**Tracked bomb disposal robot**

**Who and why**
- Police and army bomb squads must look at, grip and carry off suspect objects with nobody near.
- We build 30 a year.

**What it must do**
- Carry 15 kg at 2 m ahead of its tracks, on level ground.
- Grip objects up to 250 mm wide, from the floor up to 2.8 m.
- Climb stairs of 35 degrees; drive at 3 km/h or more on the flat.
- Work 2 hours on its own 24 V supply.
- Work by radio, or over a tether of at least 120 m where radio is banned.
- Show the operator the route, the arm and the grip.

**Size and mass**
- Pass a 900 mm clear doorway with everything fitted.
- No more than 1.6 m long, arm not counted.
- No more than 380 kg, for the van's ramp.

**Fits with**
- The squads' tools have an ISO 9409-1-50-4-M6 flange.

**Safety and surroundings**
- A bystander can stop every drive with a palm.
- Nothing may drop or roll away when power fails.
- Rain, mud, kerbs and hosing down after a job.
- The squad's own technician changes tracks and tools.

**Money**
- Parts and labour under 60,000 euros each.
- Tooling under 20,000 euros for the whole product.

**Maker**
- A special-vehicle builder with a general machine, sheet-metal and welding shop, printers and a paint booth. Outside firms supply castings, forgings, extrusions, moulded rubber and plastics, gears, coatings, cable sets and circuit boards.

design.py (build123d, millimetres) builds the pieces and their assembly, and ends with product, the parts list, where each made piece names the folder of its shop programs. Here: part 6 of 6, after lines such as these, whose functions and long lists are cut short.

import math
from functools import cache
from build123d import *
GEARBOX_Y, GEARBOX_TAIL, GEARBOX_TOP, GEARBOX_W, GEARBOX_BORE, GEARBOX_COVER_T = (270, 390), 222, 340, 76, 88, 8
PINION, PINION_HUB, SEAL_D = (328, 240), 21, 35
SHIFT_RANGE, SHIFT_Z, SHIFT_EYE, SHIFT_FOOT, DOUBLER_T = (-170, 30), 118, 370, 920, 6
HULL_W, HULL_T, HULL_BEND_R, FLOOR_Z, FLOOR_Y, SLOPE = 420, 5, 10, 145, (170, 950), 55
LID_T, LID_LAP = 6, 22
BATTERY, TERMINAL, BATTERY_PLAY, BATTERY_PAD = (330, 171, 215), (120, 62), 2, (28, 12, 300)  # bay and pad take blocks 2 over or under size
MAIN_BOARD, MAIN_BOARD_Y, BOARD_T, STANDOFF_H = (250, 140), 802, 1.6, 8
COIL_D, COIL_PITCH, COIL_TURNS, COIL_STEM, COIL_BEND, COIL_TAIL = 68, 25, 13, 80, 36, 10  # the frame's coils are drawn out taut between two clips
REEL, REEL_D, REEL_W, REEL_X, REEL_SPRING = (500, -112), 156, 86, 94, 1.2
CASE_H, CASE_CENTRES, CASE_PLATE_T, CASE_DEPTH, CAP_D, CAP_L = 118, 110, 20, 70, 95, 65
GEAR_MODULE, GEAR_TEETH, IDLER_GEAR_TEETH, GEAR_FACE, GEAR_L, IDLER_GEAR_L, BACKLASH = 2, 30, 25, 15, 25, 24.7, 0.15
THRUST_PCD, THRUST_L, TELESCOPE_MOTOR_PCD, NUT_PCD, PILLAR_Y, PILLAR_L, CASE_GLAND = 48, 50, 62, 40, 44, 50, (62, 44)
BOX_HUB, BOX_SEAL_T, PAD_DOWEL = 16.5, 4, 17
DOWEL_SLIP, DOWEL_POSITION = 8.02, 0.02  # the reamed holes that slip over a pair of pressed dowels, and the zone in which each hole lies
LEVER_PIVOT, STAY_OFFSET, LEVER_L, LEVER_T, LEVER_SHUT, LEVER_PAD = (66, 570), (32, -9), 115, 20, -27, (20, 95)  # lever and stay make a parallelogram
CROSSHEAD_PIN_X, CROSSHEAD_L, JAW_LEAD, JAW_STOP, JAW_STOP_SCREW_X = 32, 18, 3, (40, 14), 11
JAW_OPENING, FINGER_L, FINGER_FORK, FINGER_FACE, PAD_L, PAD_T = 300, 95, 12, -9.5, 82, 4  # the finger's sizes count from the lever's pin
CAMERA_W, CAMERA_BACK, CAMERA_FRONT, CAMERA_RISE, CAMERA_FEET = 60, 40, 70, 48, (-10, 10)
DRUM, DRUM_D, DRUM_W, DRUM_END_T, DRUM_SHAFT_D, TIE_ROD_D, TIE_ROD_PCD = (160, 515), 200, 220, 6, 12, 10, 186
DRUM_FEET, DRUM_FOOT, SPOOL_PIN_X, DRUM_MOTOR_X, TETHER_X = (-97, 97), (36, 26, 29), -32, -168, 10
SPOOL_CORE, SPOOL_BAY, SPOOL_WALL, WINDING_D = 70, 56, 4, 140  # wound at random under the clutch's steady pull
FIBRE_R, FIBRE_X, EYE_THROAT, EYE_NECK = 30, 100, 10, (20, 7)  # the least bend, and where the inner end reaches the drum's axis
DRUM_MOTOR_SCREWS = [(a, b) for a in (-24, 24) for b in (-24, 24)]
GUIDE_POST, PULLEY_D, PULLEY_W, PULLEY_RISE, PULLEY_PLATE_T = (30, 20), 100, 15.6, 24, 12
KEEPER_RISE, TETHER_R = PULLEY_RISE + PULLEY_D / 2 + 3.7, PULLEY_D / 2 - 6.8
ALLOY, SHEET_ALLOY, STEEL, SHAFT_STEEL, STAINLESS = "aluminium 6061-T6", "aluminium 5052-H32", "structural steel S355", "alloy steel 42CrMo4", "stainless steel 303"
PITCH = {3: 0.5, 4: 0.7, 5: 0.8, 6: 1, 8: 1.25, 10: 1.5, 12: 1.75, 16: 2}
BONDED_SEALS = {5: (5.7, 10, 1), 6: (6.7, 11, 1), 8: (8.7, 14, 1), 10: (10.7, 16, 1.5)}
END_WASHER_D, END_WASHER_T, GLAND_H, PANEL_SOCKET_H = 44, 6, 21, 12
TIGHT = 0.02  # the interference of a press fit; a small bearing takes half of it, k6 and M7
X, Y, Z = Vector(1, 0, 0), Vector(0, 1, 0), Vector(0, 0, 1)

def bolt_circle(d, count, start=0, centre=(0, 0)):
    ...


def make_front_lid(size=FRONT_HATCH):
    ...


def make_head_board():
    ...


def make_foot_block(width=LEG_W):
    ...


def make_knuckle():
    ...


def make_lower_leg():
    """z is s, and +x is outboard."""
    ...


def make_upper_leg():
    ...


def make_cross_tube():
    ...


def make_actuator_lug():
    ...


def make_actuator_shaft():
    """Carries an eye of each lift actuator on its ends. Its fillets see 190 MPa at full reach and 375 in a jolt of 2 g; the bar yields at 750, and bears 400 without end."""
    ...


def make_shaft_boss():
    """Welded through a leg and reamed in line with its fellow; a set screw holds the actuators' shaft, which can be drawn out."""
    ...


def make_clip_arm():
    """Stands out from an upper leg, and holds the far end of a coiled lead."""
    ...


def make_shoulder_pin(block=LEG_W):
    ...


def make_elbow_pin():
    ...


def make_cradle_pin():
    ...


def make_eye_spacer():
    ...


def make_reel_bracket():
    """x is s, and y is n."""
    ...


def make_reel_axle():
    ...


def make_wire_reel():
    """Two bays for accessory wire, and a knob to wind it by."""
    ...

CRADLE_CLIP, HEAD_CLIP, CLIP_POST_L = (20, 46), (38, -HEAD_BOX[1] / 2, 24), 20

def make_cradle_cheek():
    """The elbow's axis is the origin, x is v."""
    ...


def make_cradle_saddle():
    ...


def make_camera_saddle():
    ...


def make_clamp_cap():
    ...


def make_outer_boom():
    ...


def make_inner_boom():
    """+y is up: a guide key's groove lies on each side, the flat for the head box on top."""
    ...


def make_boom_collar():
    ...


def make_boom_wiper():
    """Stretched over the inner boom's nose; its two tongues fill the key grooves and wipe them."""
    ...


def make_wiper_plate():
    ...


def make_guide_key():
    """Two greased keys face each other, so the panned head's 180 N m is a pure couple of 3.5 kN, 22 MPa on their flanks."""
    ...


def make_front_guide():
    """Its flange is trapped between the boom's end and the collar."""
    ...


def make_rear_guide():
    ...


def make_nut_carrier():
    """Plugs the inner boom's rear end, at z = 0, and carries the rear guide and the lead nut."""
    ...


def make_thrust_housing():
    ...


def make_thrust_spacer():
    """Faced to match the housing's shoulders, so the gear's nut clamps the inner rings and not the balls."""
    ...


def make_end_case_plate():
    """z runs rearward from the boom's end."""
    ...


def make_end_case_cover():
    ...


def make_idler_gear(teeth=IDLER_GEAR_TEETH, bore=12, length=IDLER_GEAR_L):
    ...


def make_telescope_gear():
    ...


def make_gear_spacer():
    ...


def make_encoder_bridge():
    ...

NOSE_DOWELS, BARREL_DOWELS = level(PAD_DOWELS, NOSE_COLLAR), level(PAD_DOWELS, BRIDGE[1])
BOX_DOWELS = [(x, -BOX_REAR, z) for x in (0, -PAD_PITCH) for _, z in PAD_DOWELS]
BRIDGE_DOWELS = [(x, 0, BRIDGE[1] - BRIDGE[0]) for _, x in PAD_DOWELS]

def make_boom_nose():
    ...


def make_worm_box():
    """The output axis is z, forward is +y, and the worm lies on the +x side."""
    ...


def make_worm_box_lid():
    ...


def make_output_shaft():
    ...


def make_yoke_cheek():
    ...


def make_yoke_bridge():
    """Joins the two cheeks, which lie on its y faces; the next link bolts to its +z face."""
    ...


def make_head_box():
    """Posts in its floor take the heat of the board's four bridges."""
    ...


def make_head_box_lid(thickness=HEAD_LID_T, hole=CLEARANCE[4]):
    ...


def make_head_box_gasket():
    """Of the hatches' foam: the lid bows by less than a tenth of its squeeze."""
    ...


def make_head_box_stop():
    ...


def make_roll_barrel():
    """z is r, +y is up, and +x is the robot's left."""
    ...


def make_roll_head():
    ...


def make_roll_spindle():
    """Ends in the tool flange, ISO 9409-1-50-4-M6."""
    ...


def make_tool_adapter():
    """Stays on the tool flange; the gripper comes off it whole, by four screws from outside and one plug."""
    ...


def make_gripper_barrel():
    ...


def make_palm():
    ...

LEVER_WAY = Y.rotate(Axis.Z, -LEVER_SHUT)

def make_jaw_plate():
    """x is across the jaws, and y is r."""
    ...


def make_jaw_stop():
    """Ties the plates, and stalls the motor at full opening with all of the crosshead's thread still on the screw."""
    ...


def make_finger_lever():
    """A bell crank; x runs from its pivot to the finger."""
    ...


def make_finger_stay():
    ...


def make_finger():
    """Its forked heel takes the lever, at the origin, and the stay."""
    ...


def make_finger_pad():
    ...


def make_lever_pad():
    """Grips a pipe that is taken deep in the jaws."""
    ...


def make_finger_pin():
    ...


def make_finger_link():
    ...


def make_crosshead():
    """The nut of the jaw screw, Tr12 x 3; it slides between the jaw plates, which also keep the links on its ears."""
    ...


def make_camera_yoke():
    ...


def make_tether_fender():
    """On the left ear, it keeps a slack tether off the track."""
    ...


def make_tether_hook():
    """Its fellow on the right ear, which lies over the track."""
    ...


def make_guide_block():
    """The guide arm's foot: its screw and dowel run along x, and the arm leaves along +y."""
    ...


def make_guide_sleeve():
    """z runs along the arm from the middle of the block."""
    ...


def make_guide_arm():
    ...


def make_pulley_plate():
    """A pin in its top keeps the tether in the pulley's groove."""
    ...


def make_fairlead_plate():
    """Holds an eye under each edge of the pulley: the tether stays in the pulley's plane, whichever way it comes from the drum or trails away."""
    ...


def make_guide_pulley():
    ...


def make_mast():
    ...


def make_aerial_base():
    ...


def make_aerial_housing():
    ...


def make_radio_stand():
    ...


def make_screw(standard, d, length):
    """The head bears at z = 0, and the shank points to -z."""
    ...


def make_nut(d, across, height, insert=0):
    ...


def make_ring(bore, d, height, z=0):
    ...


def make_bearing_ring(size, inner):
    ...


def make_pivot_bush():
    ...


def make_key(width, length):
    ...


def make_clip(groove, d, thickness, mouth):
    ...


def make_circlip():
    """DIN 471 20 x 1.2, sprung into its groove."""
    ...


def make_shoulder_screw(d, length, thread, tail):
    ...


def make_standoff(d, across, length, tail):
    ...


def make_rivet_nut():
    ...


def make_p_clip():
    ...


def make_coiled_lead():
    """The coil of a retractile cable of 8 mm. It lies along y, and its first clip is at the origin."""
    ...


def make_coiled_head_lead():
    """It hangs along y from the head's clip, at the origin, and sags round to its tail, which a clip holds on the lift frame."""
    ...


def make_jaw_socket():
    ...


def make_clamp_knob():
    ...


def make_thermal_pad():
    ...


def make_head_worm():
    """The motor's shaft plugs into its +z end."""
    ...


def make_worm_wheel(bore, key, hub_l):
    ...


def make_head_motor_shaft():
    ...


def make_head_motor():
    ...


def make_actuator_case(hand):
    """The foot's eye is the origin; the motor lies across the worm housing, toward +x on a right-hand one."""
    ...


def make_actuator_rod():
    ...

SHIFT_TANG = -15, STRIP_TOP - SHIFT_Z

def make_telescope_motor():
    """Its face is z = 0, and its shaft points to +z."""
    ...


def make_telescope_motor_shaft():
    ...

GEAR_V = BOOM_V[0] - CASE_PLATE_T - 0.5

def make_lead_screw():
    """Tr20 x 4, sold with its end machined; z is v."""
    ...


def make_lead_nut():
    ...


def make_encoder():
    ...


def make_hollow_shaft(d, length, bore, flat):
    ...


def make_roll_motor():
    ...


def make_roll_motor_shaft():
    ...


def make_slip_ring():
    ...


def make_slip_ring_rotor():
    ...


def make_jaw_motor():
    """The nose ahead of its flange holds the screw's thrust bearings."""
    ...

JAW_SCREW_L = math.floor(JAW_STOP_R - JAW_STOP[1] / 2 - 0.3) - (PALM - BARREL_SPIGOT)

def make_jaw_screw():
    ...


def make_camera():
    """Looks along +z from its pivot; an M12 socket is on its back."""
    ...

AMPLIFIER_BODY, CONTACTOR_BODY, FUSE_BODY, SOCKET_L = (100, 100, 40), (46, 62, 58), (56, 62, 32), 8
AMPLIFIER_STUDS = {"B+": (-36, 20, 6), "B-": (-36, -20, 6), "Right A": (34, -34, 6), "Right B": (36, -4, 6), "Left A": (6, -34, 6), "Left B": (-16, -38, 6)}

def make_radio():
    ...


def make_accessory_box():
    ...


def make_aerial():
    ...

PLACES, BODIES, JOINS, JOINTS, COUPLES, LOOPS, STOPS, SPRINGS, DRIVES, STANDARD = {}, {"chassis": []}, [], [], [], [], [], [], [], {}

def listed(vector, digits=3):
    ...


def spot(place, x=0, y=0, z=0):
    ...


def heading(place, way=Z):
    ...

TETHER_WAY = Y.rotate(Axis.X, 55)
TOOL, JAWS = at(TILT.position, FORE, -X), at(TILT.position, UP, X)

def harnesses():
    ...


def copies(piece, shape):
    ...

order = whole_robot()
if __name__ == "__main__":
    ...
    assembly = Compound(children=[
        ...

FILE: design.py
        *copies("Drum motor sleeve", make_hollow_shaft(20, 39.8, DRUM_SHAFT_D, 4.5)),  # Drum motor sleeve
        *copies("Radio stand", make_radio_stand()),  # Radio stand
        *copies("Radio", make_radio()),  # Radio
        *copies("Lock nut M5", make_nut(5, 8, 4.7, 1.5)),  # Lock nut M5
        *copies("Accessory box", make_accessory_box()),  # Accessory box
        *copies("Bonded seal M6", make_ring(*BONDED_SEALS[6])),  # Bonded seal M6
        *copies("Camera yoke", make_camera_yoke()),  # Camera yoke
        *copies("Camera", make_camera()),  # Camera
        *copies("Camera window", make_ring(0, 36, 3)),  # Camera window
        *copies("Actuator shaft", make_actuator_shaft()),  # Actuator shaft
        *copies("Lower leg", make_lower_leg()),  # Lower leg
        *copies("Foot block", make_foot_block()),  # Foot block
        *copies("Cross tube", make_cross_tube()),  # Cross tube
        *copies("Upper leg", make_upper_leg()),  # Upper leg
        *copies("Knuckle", make_knuckle()),  # Knuckle
        *copies("Actuator lug", make_actuator_lug()),  # Actuator lug
        *copies("Shaft boss", make_shaft_boss()),  # Shaft boss
        *copies("Clip arm", make_clip_arm()),  # Clip arm
        *copies("Reel bracket", make_reel_bracket()),  # Reel bracket
        *copies("Reel axle", make_reel_axle()),  # Reel axle
        *copies("Pivot bush", make_pivot_bush()),  # Pivot bush
        *copies("Rivet nut", make_rivet_nut()),  # Rivet nut
        *copies("P-clip", make_p_clip()),  # P-clip
        *copies("Coiled lead", make_coiled_lead()),  # Coiled lead
        *copies("Coiled camera lead", make_coiled_lead()),  # Coiled camera lead
        *copies("Wire reel", make_wire_reel()),  # Wire reel
        *copies("Accessory wire", make_ring(90, REEL_D - 12, REEL_W / 2 - 6)),  # Accessory wire
        *copies("Wave washer", make_ring(17, 30, REEL_SPRING)),  # Wave washer
        *copies("Shoulder pin", make_shoulder_pin()),  # Shoulder pin
        *copies("Right-hand actuator", make_actuator_case(1)),  # Right-hand actuator
        *copies("Actuator rod", make_actuator_rod()),  # Actuator rod
        *copies("Washer M8", make_ring(8.4, 24, 2)),  # Washer M8
        *copies("Left-hand actuator", make_actuator_case(-1)),  # Left-hand actuator
        *copies("Cradle cheek", make_cradle_cheek()),  # Cradle cheek
        *copies("Cradle saddle", make_cradle_saddle()),  # Cradle saddle
        *copies("Elbow pin", make_elbow_pin()),  # Elbow pin
        *copies("Eye spacer", make_eye_spacer()),  # Eye spacer
        *copies("Cradle pin", make_cradle_pin()),  # Cradle pin
        *copies("Inner boom", make_inner_boom()),  # Inner boom
        *copies("Nut carrier", make_nut_carrier()),  # Nut carrier
        *copies("Rear guide", make_rear_guide()),  # Rear guide
        *copies("Lead nut", make_lead_nut()),  # Lead nut
        *copies("Lead screw", make_lead_screw()),  # Lead screw
        *copies("Thrust housing", make_thrust_housing()),  # Thrust housing
        *copies("Thrust spacer", make_thrust_spacer()),  # Thrust spacer
        *copies("Outer boom", make_outer_boom()),  # Outer boom
        *copies("Front guide", make_front_guide()),  # Front guide
        *copies("Boom collar", make_boom_collar()),  # Boom collar
        *copies("Boom wiper", make_boom_wiper()),  # Boom wiper
        *copies("Wiper plate", make_wiper_plate()),  # Wiper plate
        *copies("Guide key", make_guide_key()),  # Guide key
        *copies("End case plate", make_end_case_plate()),  # End case plate
        *copies("Telescope motor", make_telescope_motor()),  # Telescope motor
        *copies("Telescope motor shaft", make_telescope_motor_shaft()),  # Telescope motor shaft
        *copies("Gear spacer", make_gear_spacer()),  # Gear spacer
        *copies("Telescope gear", make_telescope_gear()),  # Telescope gear
        *copies("Lock nut M12", make_nut(12, 18, 10.8, 3.6)),  # Lock nut M12
        *copies("Idler gear", make_idler_gear()),  # Idler gear
        *copies("Shoulder screw 12x25", make_shoulder_screw(12, 25, 10, 16)),  # Shoulder screw 12x25
        *copies("Pillar", make_standoff(5, 8, PILLAR_L, 8)),  # Pillar
        *copies("Clip post", make_standoff(5, 8, CLIP_POST_L, 8)),  # Clip post
        *copies("Encoder bridge", make_encoder_bridge()),  # Encoder bridge
        *copies("Encoder", make_encoder()),  # Encoder
        *copies("Encoder hub", make_hollow_shaft(10, 16, 6, 2.5)),  # Encoder hub
        *copies("End case cover", make_end_case_cover()),  # End case cover
        *copies("Insert M4", make_ring(4, 5, 8, -8)),  # Insert M4
        *copies("Clamp cap", make_clamp_cap()),  # Clamp cap
        *copies("Clamp knob", make_clamp_knob()),  # Clamp knob
        *copies("Camera saddle", make_camera_saddle()),  # Camera saddle
        *copies("Worm box", make_worm_box()),  # Worm box
        *copies("Worm box lid", make_worm_box_lid()),  # Worm box lid
        *copies("Output shaft", make_output_shaft()),  # Output shaft
        *copies("Output seal", make_ring(25, SEAL_D + 2 * TIGHT, BOX_SEAL_T)),  # Output seal
        *copies("Head worm wheel", make_worm_wheel(25, 8, 2 * BOX_HUB)),  # Head worm wheel
        *copies("Head worm", make_head_worm()),  # Head worm
        *copies("Boom nose", make_boom_nose()),  # Boom nose
        *copies("Dowel 8x20", make_ring(0, 8, 20)),  # Dowel 8x20
        *copies("Head motor", make_head_motor()),  # Head motor
        *copies("Head motor shaft", make_head_motor_shaft()),  # Head motor shaft
        *copies("Yoke bridge", make_yoke_bridge()),  # Yoke bridge
        *copies("Roll head", make_roll_head()),  # Roll head
        *copies("Slip ring", make_slip_ring()),  # Slip ring
        *copies("Slip ring rotor", make_slip_ring_rotor()),  # Slip ring rotor
        *copies("Roll spindle", make_roll_spindle()),  # Roll spindle
        *copies("Circlip 20", make_circlip()),  # Circlip 20
        *copies("Roll motor", make_roll_motor()),  # Roll motor
        *copies("Roll motor shaft", make_roll_motor_shaft()),  # Roll motor shaft
        *copies("Roll barrel", make_roll_barrel()),  # Roll barrel
        *copies("Flange dowel", make_ring(0, 6, 14)),  # Flange dowel
        *copies("Tool adapter", make_tool_adapter()),  # Tool adapter
        *copies("Gripper barrel", make_gripper_barrel()),  # Gripper barrel
        *copies("Jaw socket", make_jaw_socket()),  # Jaw socket
        *copies("Palm", make_palm()),  # Palm
        *copies("Jaw motor", make_jaw_motor()),  # Jaw motor
        *copies("Jaw screw", make_jaw_screw()),  # Jaw screw
        *copies("Crosshead", make_crosshead()),  # Crosshead
        *copies("Jaw plate", make_jaw_plate()),  # Jaw plate
        *copies("Jaw stop", make_jaw_stop()),  # Jaw stop
        *copies("Finger lever", make_finger_lever()),  # Finger lever
        *copies("Lever pad", make_lever_pad()),  # Lever pad
        *copies("Finger stay", make_finger_stay()),  # Finger stay
        *copies("Finger", make_finger()),  # Finger
        *copies("Finger pad", make_finger_pad()),  # Finger pad
        *copies("Finger pin", make_finger_pin()),  # Finger pin
        *copies("E-clip 8", make_clip(8, 16, 1, 6.5)),  # E-clip 8
        *copies("Finger link", make_finger_link()),  # Finger link
        *copies("Yoke cheek", make_yoke_cheek()),  # Yoke cheek
        *copies("Head box", make_head_box()),  # Head box
        *copies("Head board", make_head_board()),  # Head board
        *copies("Coiled head lead", make_coiled_head_lead()),  # Coiled head lead
        *copies("Head lead tail", make_ring(0, 8, 2 * COIL_TAIL, -COIL_TAIL)),  # Head lead tail
        *copies("Head box gasket", make_head_box_gasket()),  # Head box gasket
        *copies("Head box stop", make_head_box_stop()),  # Head box stop
        *copies("Thermal pad", make_thermal_pad()),  # Thermal pad
        *copies("Head box lid", make_head_box_lid()),  # Head box lid
        *copies("Guide dowel", make_ring(0, 8, 24)),  # Guide dowel
        *copies("Guide arm", make_guide_arm()),  # Guide arm
        *copies("Pulley plate", make_pulley_plate()),  # Pulley plate
        *copies("Fairlead plate", make_fairlead_plate()),  # Fairlead plate
        *copies("Guide sleeve", make_guide_sleeve()),  # Guide sleeve
        *copies("Guide block", make_guide_block()),  # Guide block
        *copies("Guide pulley", make_guide_pulley()),  # Guide pulley
        *copies("Shoulder screw 10x16", make_shoulder_screw(10, 16, 8, 13)),  # Shoulder screw 10x16
        *copies("Mast", make_mast()),  # Mast
        *copies("Aerial base", make_aerial_base()),  # Aerial base
        *copies("Aerial", make_aerial()),  # Aerial
        *copies("Aerial housing", make_aerial_housing()),  # Aerial housing
        *copies("Tether fender", make_tether_fender()),  # Tether fender
        *copies("Tether hook", make_tether_hook()),  # Tether hook
        *copies("Thin nut M12", make_nut(12, 18, 6)),  # Thin nut M12
        *copies("Front lid", make_front_lid()),  # Front lid
        *copies("Bearing 7002 inner", make_bearing_ring("7002", inner=True)),  # Bearing 7002 inner
        *copies("Bearing 7002 outer", make_bearing_ring("7002", inner=False)),  # Bearing 7002 outer
        *copies("Bearing NJ204 inner", make_bearing_ring("NJ204", inner=True)),  # Bearing NJ204 inner
        *copies("Bearing NJ204 outer", make_bearing_ring("NJ204", inner=False)),  # Bearing NJ204 outer
        *copies("Bearing NJ1005 inner", make_bearing_ring("NJ1005", inner=True)),  # Bearing NJ1005 inner
        *copies("Bearing NJ1005 outer", make_bearing_ring("NJ1005", inner=False)),  # Bearing NJ1005 outer
        *copies("Bearing 6204 inner", make_bearing_ring("6204", inner=True)),  # Bearing 6204 inner
        *copies("Bearing 6204 outer", make_bearing_ring("6204", inner=False)),  # Bearing 6204 outer
        *copies("Bearing 6207 inner", make_bearing_ring("6207", inner=True)),  # Bearing 6207 inner
        *copies("Bearing 6207 outer", make_bearing_ring("6207", inner=False)),  # Bearing 6207 outer
        *copies("Bearing 6901 inner", make_bearing_ring("6901", inner=True)),  # Bearing 6901 inner
        *copies("Bearing 6901 outer", make_bearing_ring("6901", inner=False)),  # Bearing 6901 outer
        *copies("Bearing 7001 inner", make_bearing_ring("7001", inner=True)),  # Bearing 7001 inner
        *copies("Bearing 7001 outer", make_bearing_ring("7001", inner=False)),  # Bearing 7001 outer
        *copies("Button screw M3x6", make_screw("ISO7380", 3, 6)),  # Button screw M3x6
        *copies("Button screw M4x8", make_screw("ISO7380", 4, 8)),  # Button screw M4x8
        *copies("Button screw M4x10", make_screw("ISO7380", 4, 10)),  # Button screw M4x10
        *copies("Button screw M4x16", make_screw("ISO7380", 4, 16)),  # Button screw M4x16
        *copies("Button screw M5x8", make_screw("ISO7380", 5, 8)),  # Button screw M5x8
        *copies("Button screw M5x10", make_screw("ISO7380", 5, 10)),  # Button screw M5x10
        *copies("Button screw M5x12", make_screw("ISO7380", 5, 12)),  # Button screw M5x12
        *copies("Button screw M5x14", make_screw("ISO7380", 5, 14)),  # Button screw M5x14
        *copies("Button screw M5x16", make_screw("ISO7380", 5, 16)),  # Button screw M5x16
        *copies("Button screw M5x20", make_screw("ISO7380", 5, 20)),  # Button screw M5x20
        *copies("Button screw M6x10", make_screw("ISO7380", 6, 10)),  # Button screw M6x10
        *copies("Button screw M6x12", make_screw("ISO7380", 6, 12)),  # Button screw M6x12
        *copies("Button screw M6x14", make_screw("ISO7380", 6, 14)),  # Button screw M6x14
        *copies("Button screw M6x16", make_screw("ISO7380", 6, 16)),  # Button screw M6x16
        *copies("Button screw M6x25", make_screw("ISO7380", 6, 25)),  # Button screw M6x25
        *copies("Button screw M8x16", make_screw("ISO7380", 8, 16)),  # Button screw M8x16
        *copies("Button screw M8x20", make_screw("ISO7380", 8, 20)),  # Button screw M8x20
        *copies("Button screw M8x25", make_screw("ISO7380", 8, 25)),  # Button screw M8x25
        *copies("Button screw M10x16", make_screw("ISO7380", 10, 16)),  # Button screw M10x16
        *copies("Button screw M10x25", make_screw("ISO7380", 10, 25)),  # Button screw M10x25
        *copies("Button screw M10x30", make_screw("ISO7380", 10, 30)),  # Button screw M10x30
        *copies("Button screw M10x50", make_screw("ISO7380", 10, 50)),  # Button screw M10x50
        *copies("Cap screw M3x20", make_screw("ISO4762", 3, 20)),  # Cap screw M3x20
        *copies("Cap screw M4x12", make_screw("ISO4762", 4, 12)),  # Cap screw M4x12
        *copies("Cap screw M4x30", make_screw("ISO4762", 4, 30)),  # Cap screw M4x30
        *copies("Cap screw M5x20", make_screw("ISO4762", 5, 20)),  # Cap screw M5x20
        *copies("Cap screw M6x12", make_screw("ISO4762", 6, 12)),  # Cap screw M6x12
        *copies("Cap screw M6x16", make_screw("ISO4762", 6, 16)),  # Cap screw M6x16
        *copies("Cap screw M6x20", make_screw("ISO4762", 6, 20)),  # Cap screw M6x20
        *copies("Cap screw M6x30", make_screw("ISO4762", 6, 30)),  # Cap screw M6x30
        *copies("Cap screw M6x35", make_screw("ISO4762", 6, 35)),  # Cap screw M6x35
        *copies("Cap screw M6x60", make_screw("ISO4762", 6, 60)),  # Cap screw M6x60
        *copies("Cap screw M8x20", make_screw("ISO4762", 8, 20)),  # Cap screw M8x20
        *copies("Cap screw M8x25", make_screw("ISO4762", 8, 25)),  # Cap screw M8x25
        *copies("Cap screw M8x30", make_screw("ISO4762", 8, 30)),  # Cap screw M8x30
        *copies("Cap screw M8x40", make_screw("ISO4762", 8, 40)),  # Cap screw M8x40
        *copies("Cap screw M8x60", make_screw("ISO4762", 8, 60)),  # Cap screw M8x60
        *copies("Cap screw M8x80", make_screw("ISO4762", 8, 80)),  # Cap screw M8x80
        *copies("Key A 5x20", make_key(5, 20)),  # Key A 5x20
        *copies("Key A 8x32", make_key(8, 32)),  # Key A 8x32
        *copies("Set screw M4x5", make_screw("ISO4026", 4, 5)),  # Set screw M4x5
        *copies("Set screw M5x20", make_screw("ISO4026", 5, 20)),  # Set screw M5x20
        *copies("Set screw M8x8", make_screw("ISO4026", 8, 8)),  # Set screw M8x8
        *copies("Set screw M8x40", make_screw("ISO4026", 8, 40)),  # Set screw M8x40
        *copies("Sunk screw M4x16", make_screw("ISO10642", 4, 16)),  # Sunk screw M4x16
        *copies("Sunk screw M5x12", make_screw("ISO10642", 5, 12)),  # Sunk screw M5x12
        *copies("Sunk screw M6x16", make_screw("ISO10642", 6, 16)),  # Sunk screw M6x16
        *copies("Sunk screw M8x20", make_screw("ISO10642", 8, 20)),  # Sunk screw M8x20
        *copies("Sunk screw M8x30", make_screw("ISO10642", 8, 30)),  # Sunk screw M8x30
    ])

    OLIVE, BLACK, CHARCOAL, GREY, BLUE_BLACK = "#4b5d2a paint", "#1b1c1e paint", "#38383a paint", "#6b6f7b paint", "#232a3a paint"
    made = {
        (ALLOY, OLIVE): ["Rear rim", "Cross beam", "Shoulder lug", "Coaming", "Deck", "Front lid", "Battery stop", "Floor doubler"],
        (SHEET_ALLOY, OLIVE): ["Hull belly", "Hull side", "Rear plate", "Drum motor bracket"],
        ("aluminium 6063-T6", "#5d7040 paint"): ["Drum shell"],
        (ALLOY, CHARCOAL): ["Track beam", "Road wheel", "Idler wheel", "Beam shelf", "Rear lid", "Stop post", "Guide arm", "Pulley plate", "Fairlead plate"],
        (ALLOY, BLACK): ["Gearbox body", "Right gearbox cover", "Left gearbox cover", "Right chain case", "Left chain case", "Sprocket hub", "Strut anchor", "Cradle cheek",
                         "Worm box", "Worm box lid", "Yoke bridge", "Roll barrel", "Roll head", "Gripper barrel", "Palm", "Drum end", "Drum foot", "Guide post"],
        (SHEET_ALLOY, BLACK): ["Chain cover", "Radio stand", "Camera yoke"],
        (ALLOY, BLUE_BLACK): ["Outer boom", "Boom collar"],
        (ALLOY, "#4a4e58 anodised aluminium"): ["Inner boom"],
        (ALLOY, "#26272a anodised aluminium"): ["Idler stem", "Tool adapter", "Jaw plate", "Jaw stop", "Finger lever", "Finger stay", "Finger"],
        (SHEET_ALLOY, "#2b3020 anodised aluminium"): ["Rating plate"],
        (ALLOY, "#8a7440 anodised aluminium"): ["Cradle saddle"],
        (ALLOY, "#77726c anodised aluminium"): ["Sprocket", "Sprocket flange"],
        (ALLOY, GREY): ["Guide block", "Head box", "Head box lid", "Camera saddle", "Clamp cap"],
        (ALLOY, "aluminium"): ["End case plate", "Yoke cheek", "Mast socket", "Aerial base", "Guide sleeve", "Guide pulley", "Thrust housing", "Nut carrier", "Boom nose", "Tie rod", "Eye spacer"],
        ("aluminium 7075-T6", "aluminium"): ["Mast"],
        (SHEET_ALLOY, "aluminium"): ["Idler guard", "Equipment tray", "Encoder bridge"],
        (STEEL, BLACK): ["Rail", "Rail strip", "Rail stub", "Cross bar", "Spring can", "Idler cheek", "Strut tube", "Lower leg", "Upper leg", "Cross tube", "Foot block", "Knuckle",
                         "Skid plate", "Skid side", "Actuator lug", "Shaft boss", "Clip arm", "Reel bracket", "Reel axle", "Battery bar", "Battery post", "Tether fender"],
        ("mild steel S235", BLUE_BLACK): ["Drum handle"],
        (STEEL, "#c9b45a zinc steel"): ["Strut nut"],
        (SHAFT_STEEL, "blackened steel"): ["Sprocket shaft", "Pinion shaft", "Output shaft", "Roll spindle", "Telescope gear"],  # from quenched and tempered bar
        (SHAFT_STEEL, "zinc steel"): ["Clevis pin", "Cradle pin", "Strut pin", "Actuator shaft"],  # likewise
        (STAINLESS, "stainless steel"): ["Wheel axle", "Axle spacer", "End washer", "Finger pin", "Shoulder pin", "Elbow pin", "Gear spacer", "Thrust spacer", "Drum shaft", "Shoe sleeve"],
        ("stainless steel 304", "stainless steel"): ["Finger link", "Gasket stop", "Wiper plate", "Tether hook"],
        ("phosphor bronze", "bronze"): ["Idler gear", "Guide key", "Crosshead"],
        ("acetal (POM)", "black plastic"): ["Slide shoe", "Track slider", "Front guide", "Rear guide"],
        ("acetal (POM)", "#c9cbc8 plastic"): ["Can cap", "Idler piston", "Chain slipper"],
        ("PA12", GREY): ["End case cover"],
        ("PA12", "white plastic"): ["Aerial housing"],
        ("PA12", "#4a4442 plastic"): ["Wire reel", "Spool", "Tether eye"],
        ("rubber NR", "#4c4c52 rubber"): ["Track"],
        ("rubber NBR", "black rubber"): ["Boom wiper"],
        ("rubber EPDM", "black rubber"): ["Isolator gasket", "Finger pad", "Lever pad"],
        ("foam", "black rubber"): ["Rear lid gasket", "Front lid gasket", "Rear plate gasket", "Head box gasket", "Battery pad", "Battery cushion"],
        ("FR4", "green"): ["Main board", "Head board"],
    }

    def thread(d, start, end, male=False, pitch=None):
        return {"male": male, "d": d, "pitch": pitch or PITCH[d], "from": list(start), "to": list(end)}

    def tapped(d, points, z0, z1):
        return [thread(d, (*point, z0), (*point, z1)) for point in points]

    def sold(name, *parts):
        """One bought unit; its parts are (piece, material, finish, grams, threads...)."""
        return {piece: {"bought": name, "material": material, "finish": finish, "grams": grams, **({"threads": threads} if threads else {})} for piece, material, finish, grams, *threads in parts}

    def dowelled(mouths, face):
        """The holes are reamed in one set-up, square to the face that seats."""
        return {"features": [{"at": listed(Vector(mouth) - face * 4), "size": "H7", "position": DOWEL_POSITION} for mouth in mouths]}

    GLAND_THREAD = thread(16, (0, 0, 0), (0, 0, -6), True, 1.5)
    STANDARD.update({"Lock nut M5": "ISO7040 M5", "Lock nut M8": "ISO7040 M8", "Lock nut M12": "ISO7040 M12", "Thin nut M8": "ISO4035 M8", "Thin nut M12": "ISO4035 M12", "Lock nut M16": "ISO4035 M16",
                     "E-clip 12": "DIN6799 12", "E-clip 8": "DIN6799 8", "Insert M4": "INSERT M4x8", "Guide dowel": "ISO2338 8x24", "Flange dowel": "ISO2338 6x14",
                     "Dowel 6x32": "ISO2338 6x32", "Dowel 8x20": "ISO2338 8x20"})
    bought = [
        sold("DC motor 24 V 700 W 3000 rpm with spring brake, encoder and two-speed planetary head 1:1 and 2.8:1, hollow shaft with hexagon 10", ("Track motor", "steel", BLACK, 7000), ("Track motor shaft", "steel", "steel", 95)),
        sold("worm reducer set 15:1, 50 mm centres, hardened worm, bronze rim on a steel hub with hexagon bore 22", ("Track worm", "steel", "steel", 195), ("Track worm wheel", "bronze", "bronze", 880)),
        sold("worm reducer set 40:1, 50 mm centres, self-locking, CuAl10Fe5Ni5 rim on a steel hub", ("Head worm", "steel", "steel", 180), ("Head worm wheel", "bronze", "bronze", 760)),
        sold("planetary gear motor 42 mm, 24 V 60 W, 35 rpm, 10 N m, spring brake and multi-turn absolute SSI encoder", ("Head motor", "steel", "#8b8f86 paint", 1020), ("Head motor shaft", "steel", "steel", 45)),
        sold("planetary gear motor 62 mm, 24 V 60 W, 8 rpm, 40 N m, spring brake and absolute SSI encoder on its output", ("Roll motor", "steel", "steel", 1700), ("Roll motor shaft", "steel", "steel", 45)),
        sold("planetary gear motor 42 mm, 24 V 60 W, 60 rpm, 5.5 N m, with Tr12x3 screw shaft and needle thrust bearings", ("Jaw motor", "steel", "steel", 830),
             ("Jaw screw", "steel", "steel", 90, thread(12, (0, 0, 20), (0, 0, JAW_SCREW_L), True, JAW_LEAD))),
        sold("planetary gear motor 80 mm, 24 V 200 W, 330 rpm, 4.6 N m", ("Telescope motor", "steel", BLUE_BLACK, 3900, *tapped(6, bolt_circle(TELESCOPE_MOTOR_PCD, 4, 45), 0, -12)),
             ("Telescope motor shaft", "steel", "steel", 125, *tapped(6, [(0, 0)], CASE_PLATE_T + GEAR_L, CASE_PLATE_T + GEAR_L - 14))),
        sold("lead screw Tr20x4 with machined end and flanged bronze nut", ("Lead screw", "steel", "steel", 1300, thread(12, (0, 0, GEAR_V - GEAR_L + 0.5), (0, 0, GEAR_V - GEAR_L - 13.5), True)),
             ("Lead nut", "bronze", "bronze", 290)),
        sold("multi-turn encoder 38 mm, 5 V, absolute, analogue output on screw terminals, 6 mm hollow shaft", ("Encoder", "aluminium", "black plastic", 110, *tapped(3, bolt_circle(30, 2), 0, 7)), ("Encoder hub", "steel", "steel", 6)),
        sold("electric linear actuator 24 V 200 W, 8000 N (10000 N peak), 12.5 mm/s, stroke 300, with load brake, end switches and potentiometer",
             ("Right-hand actuator", "steel", BLUE_BLACK, 4600), ("Left-hand actuator", "steel", BLUE_BLACK, 4600), ("Actuator rod", "steel", "chrome", 1300)),
        sold("in-line electric linear actuator 24 V 90 W, 2500 N, 12 mm/s, stroke 200, self-locking, end switches and potentiometer",
             ("Shift actuator", "steel", BLACK, 1900, *tapped(10, [(0, 0)], FLOOR_Z - SHIFT_Z, FLOOR_Z - SHIFT_Z - 22)), ("Shift rod", "steel", "chrome", 750, *tapped(10, [(0, 0)], *SHIFT_TANG[::-1]))),
        sold("worm gear motor 24 V 60 W, 320 rpm, 1 N m, hollow shaft with a magnetic slip clutch of 0.7 N m", ("Drum motor", "aluminium", CHARCOAL, 1700, *tapped(5, DRUM_MOTOR_SCREWS, 0, -10)), ("Drum motor sleeve", "steel", "steel", 65)),
        sold("sealed through-bore slip ring 25 mm, 2 ways, 24 V 10 A", ("Slip ring", "aluminium", "#8a2418 paint", 110), ("Slip ring rotor", "aluminium", "black plastic", 45, thread(4, (-18, 0, 30), (-12.6, 0, 30)))),
        sold("fibre-optic rotary joint, one channel, with an armoured lead at right angles", ("Rotary joint", "steel", "stainless steel", 70), ("Rotary joint rotor", "steel", "stainless steel", 6)),
        sold("sealed colour camera with lamps, 24 V 6 W, M12 socket", ("Camera", "aluminium", "#565c55 paint", 450, *[thread(6, (side * CAMERA_W / 2, 0, 0), (side * (CAMERA_W / 2 - 10), 0, 0)) for side in (1, -1)]),
             ("Camera window", "glass", "#10161f plastic", 8)),
        sold("brass-plated steel cord 7x7, 1.5 mm, 2.5 kN, 32 turns of 2.95 m", ("Track cord", "steel", "brass", 850)),
        sold("roller chain 08B-1, 48 pitches, with connecting link", ("Chain", "steel", "steel", 430)),
        sold("sprocket 08B-1, 26 teeth, hexagon bore 27", ("Chain wheel", "steel", "blackened steel", 530)),
        sold("sprocket 08B-1, 13 teeth, hexagon bore 17", ("Chain pinion", "steel", "blackened steel", 190)),
        sold("angular-contact ball bearing 7001 A, 12x28x8", ("Bearing 7001 outer", "steel", "steel", 14), ("Bearing 7001 inner", "steel", "steel", 7)),
        sold("angular-contact ball bearing 7002 A, 15x32x9", ("Bearing 7002 outer", "steel", "steel", 20), ("Bearing 7002 inner", "steel", "steel", 10)),
        sold("cylindrical roller bearing NJ 204, 20x47x14, C0 22 kN", ("Bearing NJ204 outer", "steel", "steel", 75), ("Bearing NJ204 inner", "steel", "steel", 35)),
        sold("cylindrical roller bearing NJ 1005, 25x47x12, C0 13 kN", ("Bearing NJ1005 outer", "steel", "steel", 57), ("Bearing NJ1005 inner", "steel", "steel", 28)),
        sold("shaft seal 25x35x4 NBR", ("Output seal", "rubber", "black rubber", 3)),
        sold("shaft seal 20x35x7 NBR", ("Pinion seal", "rubber", "black rubber", 8)),
        sold("shaft seal 42x72x8 NBR, double lip", ("Hub seal", "rubber", "black rubber", 35)),
        sold("shim DIN 988 22x28, 0.1 to 1, ground to suit", ("Worm shim", "steel", "steel", 1)),
        sold("socket screw DIN 906 M16 x 1.5", ("Filler plug", "steel", "zinc steel", 11, thread(16, (0, 0, 0), (0, 0, -GEARBOX_COVER_T), True, 1.5))),
        sold("sealing end cap 35x7", ("Gearbox end cap", "steel", "zinc steel", 18)),
        sold("elastomer spring ISO 10069-1 PUR 50x17x50, fitted at 46 with 2.7 kN", ("Idler buffer", "rubber", "black rubber", 120)),  # 1.6 kN in the belt
        sold("eye bolt DIN 444 LB M16x110", ("Eye bolt", "steel", "zinc steel", 230, thread(16, (0, 0, -30), (0, 0, -110), True))),
        sold("large washer ISO 7093 M10", ("Wheel cap", "steel", "stainless steel", 12)),
        sold("large washer ISO 7093 M8", ("Washer M8", "steel", "stainless steel", 6)),
        sold("large washer ISO 7094 M6", ("Washer M6", "steel", "stainless steel", 5)),
        sold("shaft circlip DIN 471 20 x 1.2, groove 19 x 1.3", ("Circlip 20", "spring steel", "blackened steel", 1.3)),
        sold("spring pin ISO 8752 4x28", ("Spring pin", "spring steel", "blackened steel", 2)),
        sold("flanged bush 25x28x11.5, PTFE-lined bronze", ("Pivot bush", "bronze", "bronze", 16)),
        sold("rubber mount 15x15, M5 stud and thread", ("Rubber mount", "rubber", "black rubber", 8, thread(5, (0, 0, 0), (0, 0, -HULL_T), True), *tapped(5, [(0, 0)], 15, 7))),
        sold("hexagon standoff M3x8, male and female", ("Standoff", "brass", "brass", 2, thread(3, (0, 0, 0), (0, 0, -5), True), *tapped(3, [(0, 0)], STANDOFF_H, STANDOFF_H - 6))),
        sold("hexagon standoff M5x20, male and female", ("Clip post", "brass", "brass", 9, thread(5, (0, 0, 0), (0, 0, -8), True), *tapped(5, [(0, 0)], CLIP_POST_L, CLIP_POST_L - 10))),
        sold("hexagon standoff M5x50, male and female", ("Pillar", "brass", "brass", 22, thread(5, (0, 0, 0), (0, 0, -8), True), *tapped(5, [(0, 0)], PILLAR_L, PILLAR_L - 10))),
        sold("shoulder screw ISO 7379 12x25, M10", ("Shoulder screw 12x25", "steel", "blackened steel", 48, thread(10, (0, 0, 0), (0, 0, -16), True))),
        sold("shoulder screw ISO 7379 10x16, M8", ("Shoulder screw 10x16", "steel", "stainless steel", 25, thread(8, (0, 0, 0), (0, 0, -13), True))),
        *[sold(f"brass cable gland M16 x 1.5 for {d} mm cable, IP68", (f"Gland {d}", "brass", "nickel-plated", 27, GLAND_THREAD)) for d in (5, 6, 8)],
        sold("sealed M12 panel socket, rear-mounting M16 x 1.5, with tail, coded as its plug", ("Panel socket", "brass", "nickel-plated", 22, thread(16, (0, 0, 0), (0, 0, PANEL_SOCKET_H - 1), True, 1.5))),
        sold("sealed M8 panel socket, 3 poles, 4 A, with wires", ("Jaw socket", "brass", "nickel-plated", 5, thread(8, (0, 0, 0), (0, 0, -4), True))),
        sold("hooded vent 45 mm with filter and gasket, IP55", ("Vent", "PA6", "black plastic", 44), ("Vent filter", "foam", "black rubber", 1)),
        *[sold(f"bonded seal M{d}, {bore} x {outside} x {t}, nitrile", (f"Bonded seal M{d}", "steel", "zinc steel", d / 10)) for d, (bore, outside, t) in BONDED_SEALS.items()],
        sold("blind rivet nut M5, flat head, sheet 0.5-3, steel", ("Rivet nut", "steel", "zinc steel", 2, *tapped(5, [(0, 0)], -6.5, -12))),
        sold("P-clip 8 mm, rubber-lined steel, M5", ("P-clip", "steel", "zinc steel", 6)),
        sold("retractile PUR cable 5x1, with straight tails", ("Coiled lead", "TPU", "black plastic", 250)),
        sold("retractile PUR cable 2x1 and two screened pairs of 0.34, with straight tails", ("Coiled head lead", "TPU", "black plastic", 330), ("Head lead tail", "TPU", "black plastic", 2)),
        sold("retractile PUR camera cable 3x0.25, screened, with straight tails", ("Coiled camera lead", "TPU", "black plastic", 210)),
        sold("star knob 63 with long neck and stud M8x40, yellow-passivated", ("Clamp knob", "aluminium", "#b5a262 anodised aluminium", 190, thread(8, (0, 0, 0), (0, 0, -40), True))),
        sold("spacer sleeve M4, 7 x 2, stainless", ("Head box stop", "steel", "stainless steel", 0.4)),
        sold("self-adhesive thermal gap pad 12x12x1.5, 3 W/mK, insulating", ("Thermal pad", "silicone", "grey rubber", 0.6)),
        sold("self-adhesive cable tie mount 25x25", ("Tie mount", "PA6", "black plastic", 2)),
        sold("light wave spring 17x30x0.3, 3 high when free, 30 N at 1.2", ("Wave washer", "spring steel", "blackened steel", 1)),
        sold("panel seal 22x30x1 for a push button, NBR", ("Button seal", "rubber", "black rubber", 1)),
        sold("ribbed plug for 40x40x3 box section", ("Tube plug", "LDPE", "black plastic", 11)),
        sold("lashing ring on plate, 250 daN", ("Lashing ring", "steel", "zinc steel", 80)),
        sold("ring bolt M6 with a 22 mm ring", ("Ring bolt", "steel", "zinc steel", 16, thread(6, (0, 0, 0), (0, 0, -10), True))),
        sold("battery terminal fuse box 32 V with lid: main 125 A, charge 20 A", ("Terminal fuse", "PBT-GF30", "#c0281e plastic", 90, *tapped(6, [(0, 0)], 0, 15))),
        sold("battery terminal nut M6 in an insulating hood", ("Terminal cover", "PBT-GF30", "black plastic", 9, *tapped(6, [(0, 0)], 7, 16))),
        sold("sealed lead-acid battery 12 V 100 Ah, M6 studs", ("Battery", "ABS", "#3a3d42 plastic", 31000,
             *[thread(6, (side * TERMINAL[0], TERMINAL[1], BATTERY[2] + 3), (side * TERMINAL[0], TERMINAL[1], BATTERY[2] + 15), True) for side in (1, -1)])),
        sold("two-channel traction amplifier 24 V, 2 x 40 A (90 A peak), M6 power studs, with brake, gear-shift and encoder ports, built-in tilt sensor, RS-485", ("Traction amplifier", "aluminium", "aluminium", 800,
             *[thread(6, (x, y, AMPLIFIER_BODY[2]), (x, y, AMPLIFIER_BODY[2] + 16), True) for name, (x, y, _) in AMPLIFIER_STUDS.items() if name.endswith("A")])),
        sold("stud-mounted fuse 58 V 40 A, slow, in an insulated holder, M6", ("Track fuse", "PBT-GF30", "black plastic", 35, *tapped(6, [(0, 0)], 0, 18))),
        sold("contactor 24 V 150 A, coil 24 V 8 W with suppressor and series diode", ("Contactor", "PBT-GF30", "black plastic", 430)),
        sold("fuse block 32 V: main 100 A, boards 50 A, stop circuit 3 A", ("Fuse block", "PBT-GF30", "black plastic", 190)),
        sold("battery isolator switch 48 V 200 A", ("Isolator", "PBT-GF30", "black plastic", 160)),
        sold("emergency stop button 22 mm, 40 mm head, twist release", ("Stop button", "PA6", "#c0281e plastic", 30, thread(22, (0, 0, 0), (0, 0, -LID_T - 12), True, 1.5))),
        sold("contact block with mounting nut, 1 NC, 24 V 3 A", ("Stop contacts", "PA6", "black plastic", 40, thread(22, (0, 0, 0), (0, 0, -13), False, 1.5))),
        sold("two-pole charging connector SB50, 24 V 50 A, yellow", ("Charge socket", "PC", "#e2c85a plastic", 35)),
        sold("sealed bulkhead connector M20 with moulded right-angle plug, 2 x 60 A and 6 signals", ("Bulkhead", "PA6", "black plastic", 60, thread(20, (0, 0, 0), (0, 0, -12), True, 1.5))),
        sold("data and video radio with fibre modem, 24 V 12 W", ("Radio", "aluminium", "#85878c paint", 950)),
        sold("accessory output box with key enable, 24 V 2 x 2 A", ("Accessory box", "aluminium", "#a89c8a paint", 380)),
        sold("omnidirectional aerial 2.4 GHz with lead", ("Aerial", "ABS", "grey plastic", 70)),
        sold("ruggedised fibre-optic tether cable 2 mm, 150 m of line", ("Tether", "TPU", "#2b2f24 plastic", 600)),
        sold("twin accessory wire, 60 m", ("Accessory wire", "PVC", "#4a2226 plastic", 650)),
    ]
    pieces = {piece: {"folder": piece.lower().replace(" ", "_"), "material": material, "finish": finish} for (material, finish), names in made.items() for piece in names}
    pieces |= {piece: {"bought": name} for piece, name in STANDARD.items()}
    pieces |= {piece: {"bought": f"parallel key DIN 6885 {piece[4:]}", "material": "steel", "finish": "steel"} for piece in PLACES if piece.startswith("Key ")}
    pieces |= {piece: words for unit in bought for piece, words in unit.items()}
    for piece in STANDARD:
        if " screw " in piece and piece != "Button screw M10x50":
            pieces[piece]["finish"] = "stainless steel"
    pulley, eyes = PLACES["Guide pulley"][0].position + X * (PULLEY_W / 2), PLACES["Tether eye"]
    span, trail = (spot(eyes[1], z=FIBRE_R) - spot(eyes[0], z=FIBRE_R)).normalized(), (-Z).rotate(Axis.X, -60)
    leaves = lambda eye, way: spot(eye, z=EYE_THROAT) + (heading(eye) + way) * (FIBRE_R + 2) * math.tan(math.radians(way.get_angle(heading(eye)) / 2))
    tether = [(spot(eyes[0], z=(WINDING_D - DRUM_D) / 2), TETHER_WAY), (spot(eyes[0], z=EYE_THROAT), TETHER_WAY), (leaves(eyes[0], span), span), (leaves(eyes[1], -span), span), (spot(eyes[1], z=EYE_THROAT), Z),
              (pulley + Y * TETHER_R, Z), (pulley + Z * TETHER_R, -Y), (pulley - Y * TETHER_R, -Z), (spot(eyes[2], z=EYE_THROAT), -Z), (leaves(eyes[2], trail), trail)]
    flange, core = TETHER_X + SPOOL_BAY / 2, SPOOL_CORE / 2 + 3.5
    inner_end = [(Vector(x, DRUM[0] + r, DRUM[1]), X.rotate(Axis.Z, -turn))
                 for x, r, turn in ((flange, core, 0), ((flange + FIBRE_X) / 2, core / 2, 2 * math.degrees(math.atan(core / (FIBRE_X - flange)))), (FIBRE_X, 0, 0), (DRUM_W / 2 - 4, 0, 0))]  # two arcs of R34

    product = {
        "name": "Tracked bomb disposal robot",
        "yearly": 30,
        "pieces": pieces,
        "bodies": BODIES,
        "joins": JOINS,
        "joints": JOINTS,
        "loops": LOOPS,
        "stops": STOPS,
        "couples": COUPLES,
        "springs": SPRINGS,
        "drives": DRIVES,
        "tools": [{"on": "Palm-1", "at": listed(spot(TOOL, z=LEVER_PIVOT[1] + LEVER_L * LEVER_WAY.Y + FINGER_L - PAD_L / 2)), "payload_kg": 15}],
        "carries": [{"on": ["Finger-1", "Finger-2"], "newtons": 150}],
        "cables": [{"d": 2, "finish": "black plastic", "through": [[body, listed(point), listed(way)] for point, way in run]}
                   for body, run in (("hull", tether), ("drum", inner_end))],  # the tether's two ends
        "harnesses": harnesses(),
        "order": order,
        "tolerances": {"Boom nose": dowelled(NOSE_DOWELS, Z), "Worm box": dowelled(BOX_DOWELS, -Y), "Yoke bridge": dowelled(BRIDGE_DOWELS, Z), "Roll barrel": dowelled(BARREL_DOWELS, -Z)},
        "spec": {"grams": 312000, "volts": 24, "run_hours": 2},
        "show": [
            {"move": {"right track": 360, "left track": 360, "drum": 480, "guide pulley": 720, "shift": -110, "elbow": 60}, "seconds": 1.5},
            {"move": {"shoulder": 65, "telescope": 350, "tilt": -45, "jaws": 42}, "seconds": 2},
            {"move": {"jaws": 14}, "seconds": 0.7},
            {"move": {"shoulder": 35, "elbow": 70, "telescope": 100, "tilt": -10, "pan": 50, "roll": 180}, "seconds": 1.8},
        ],
    }
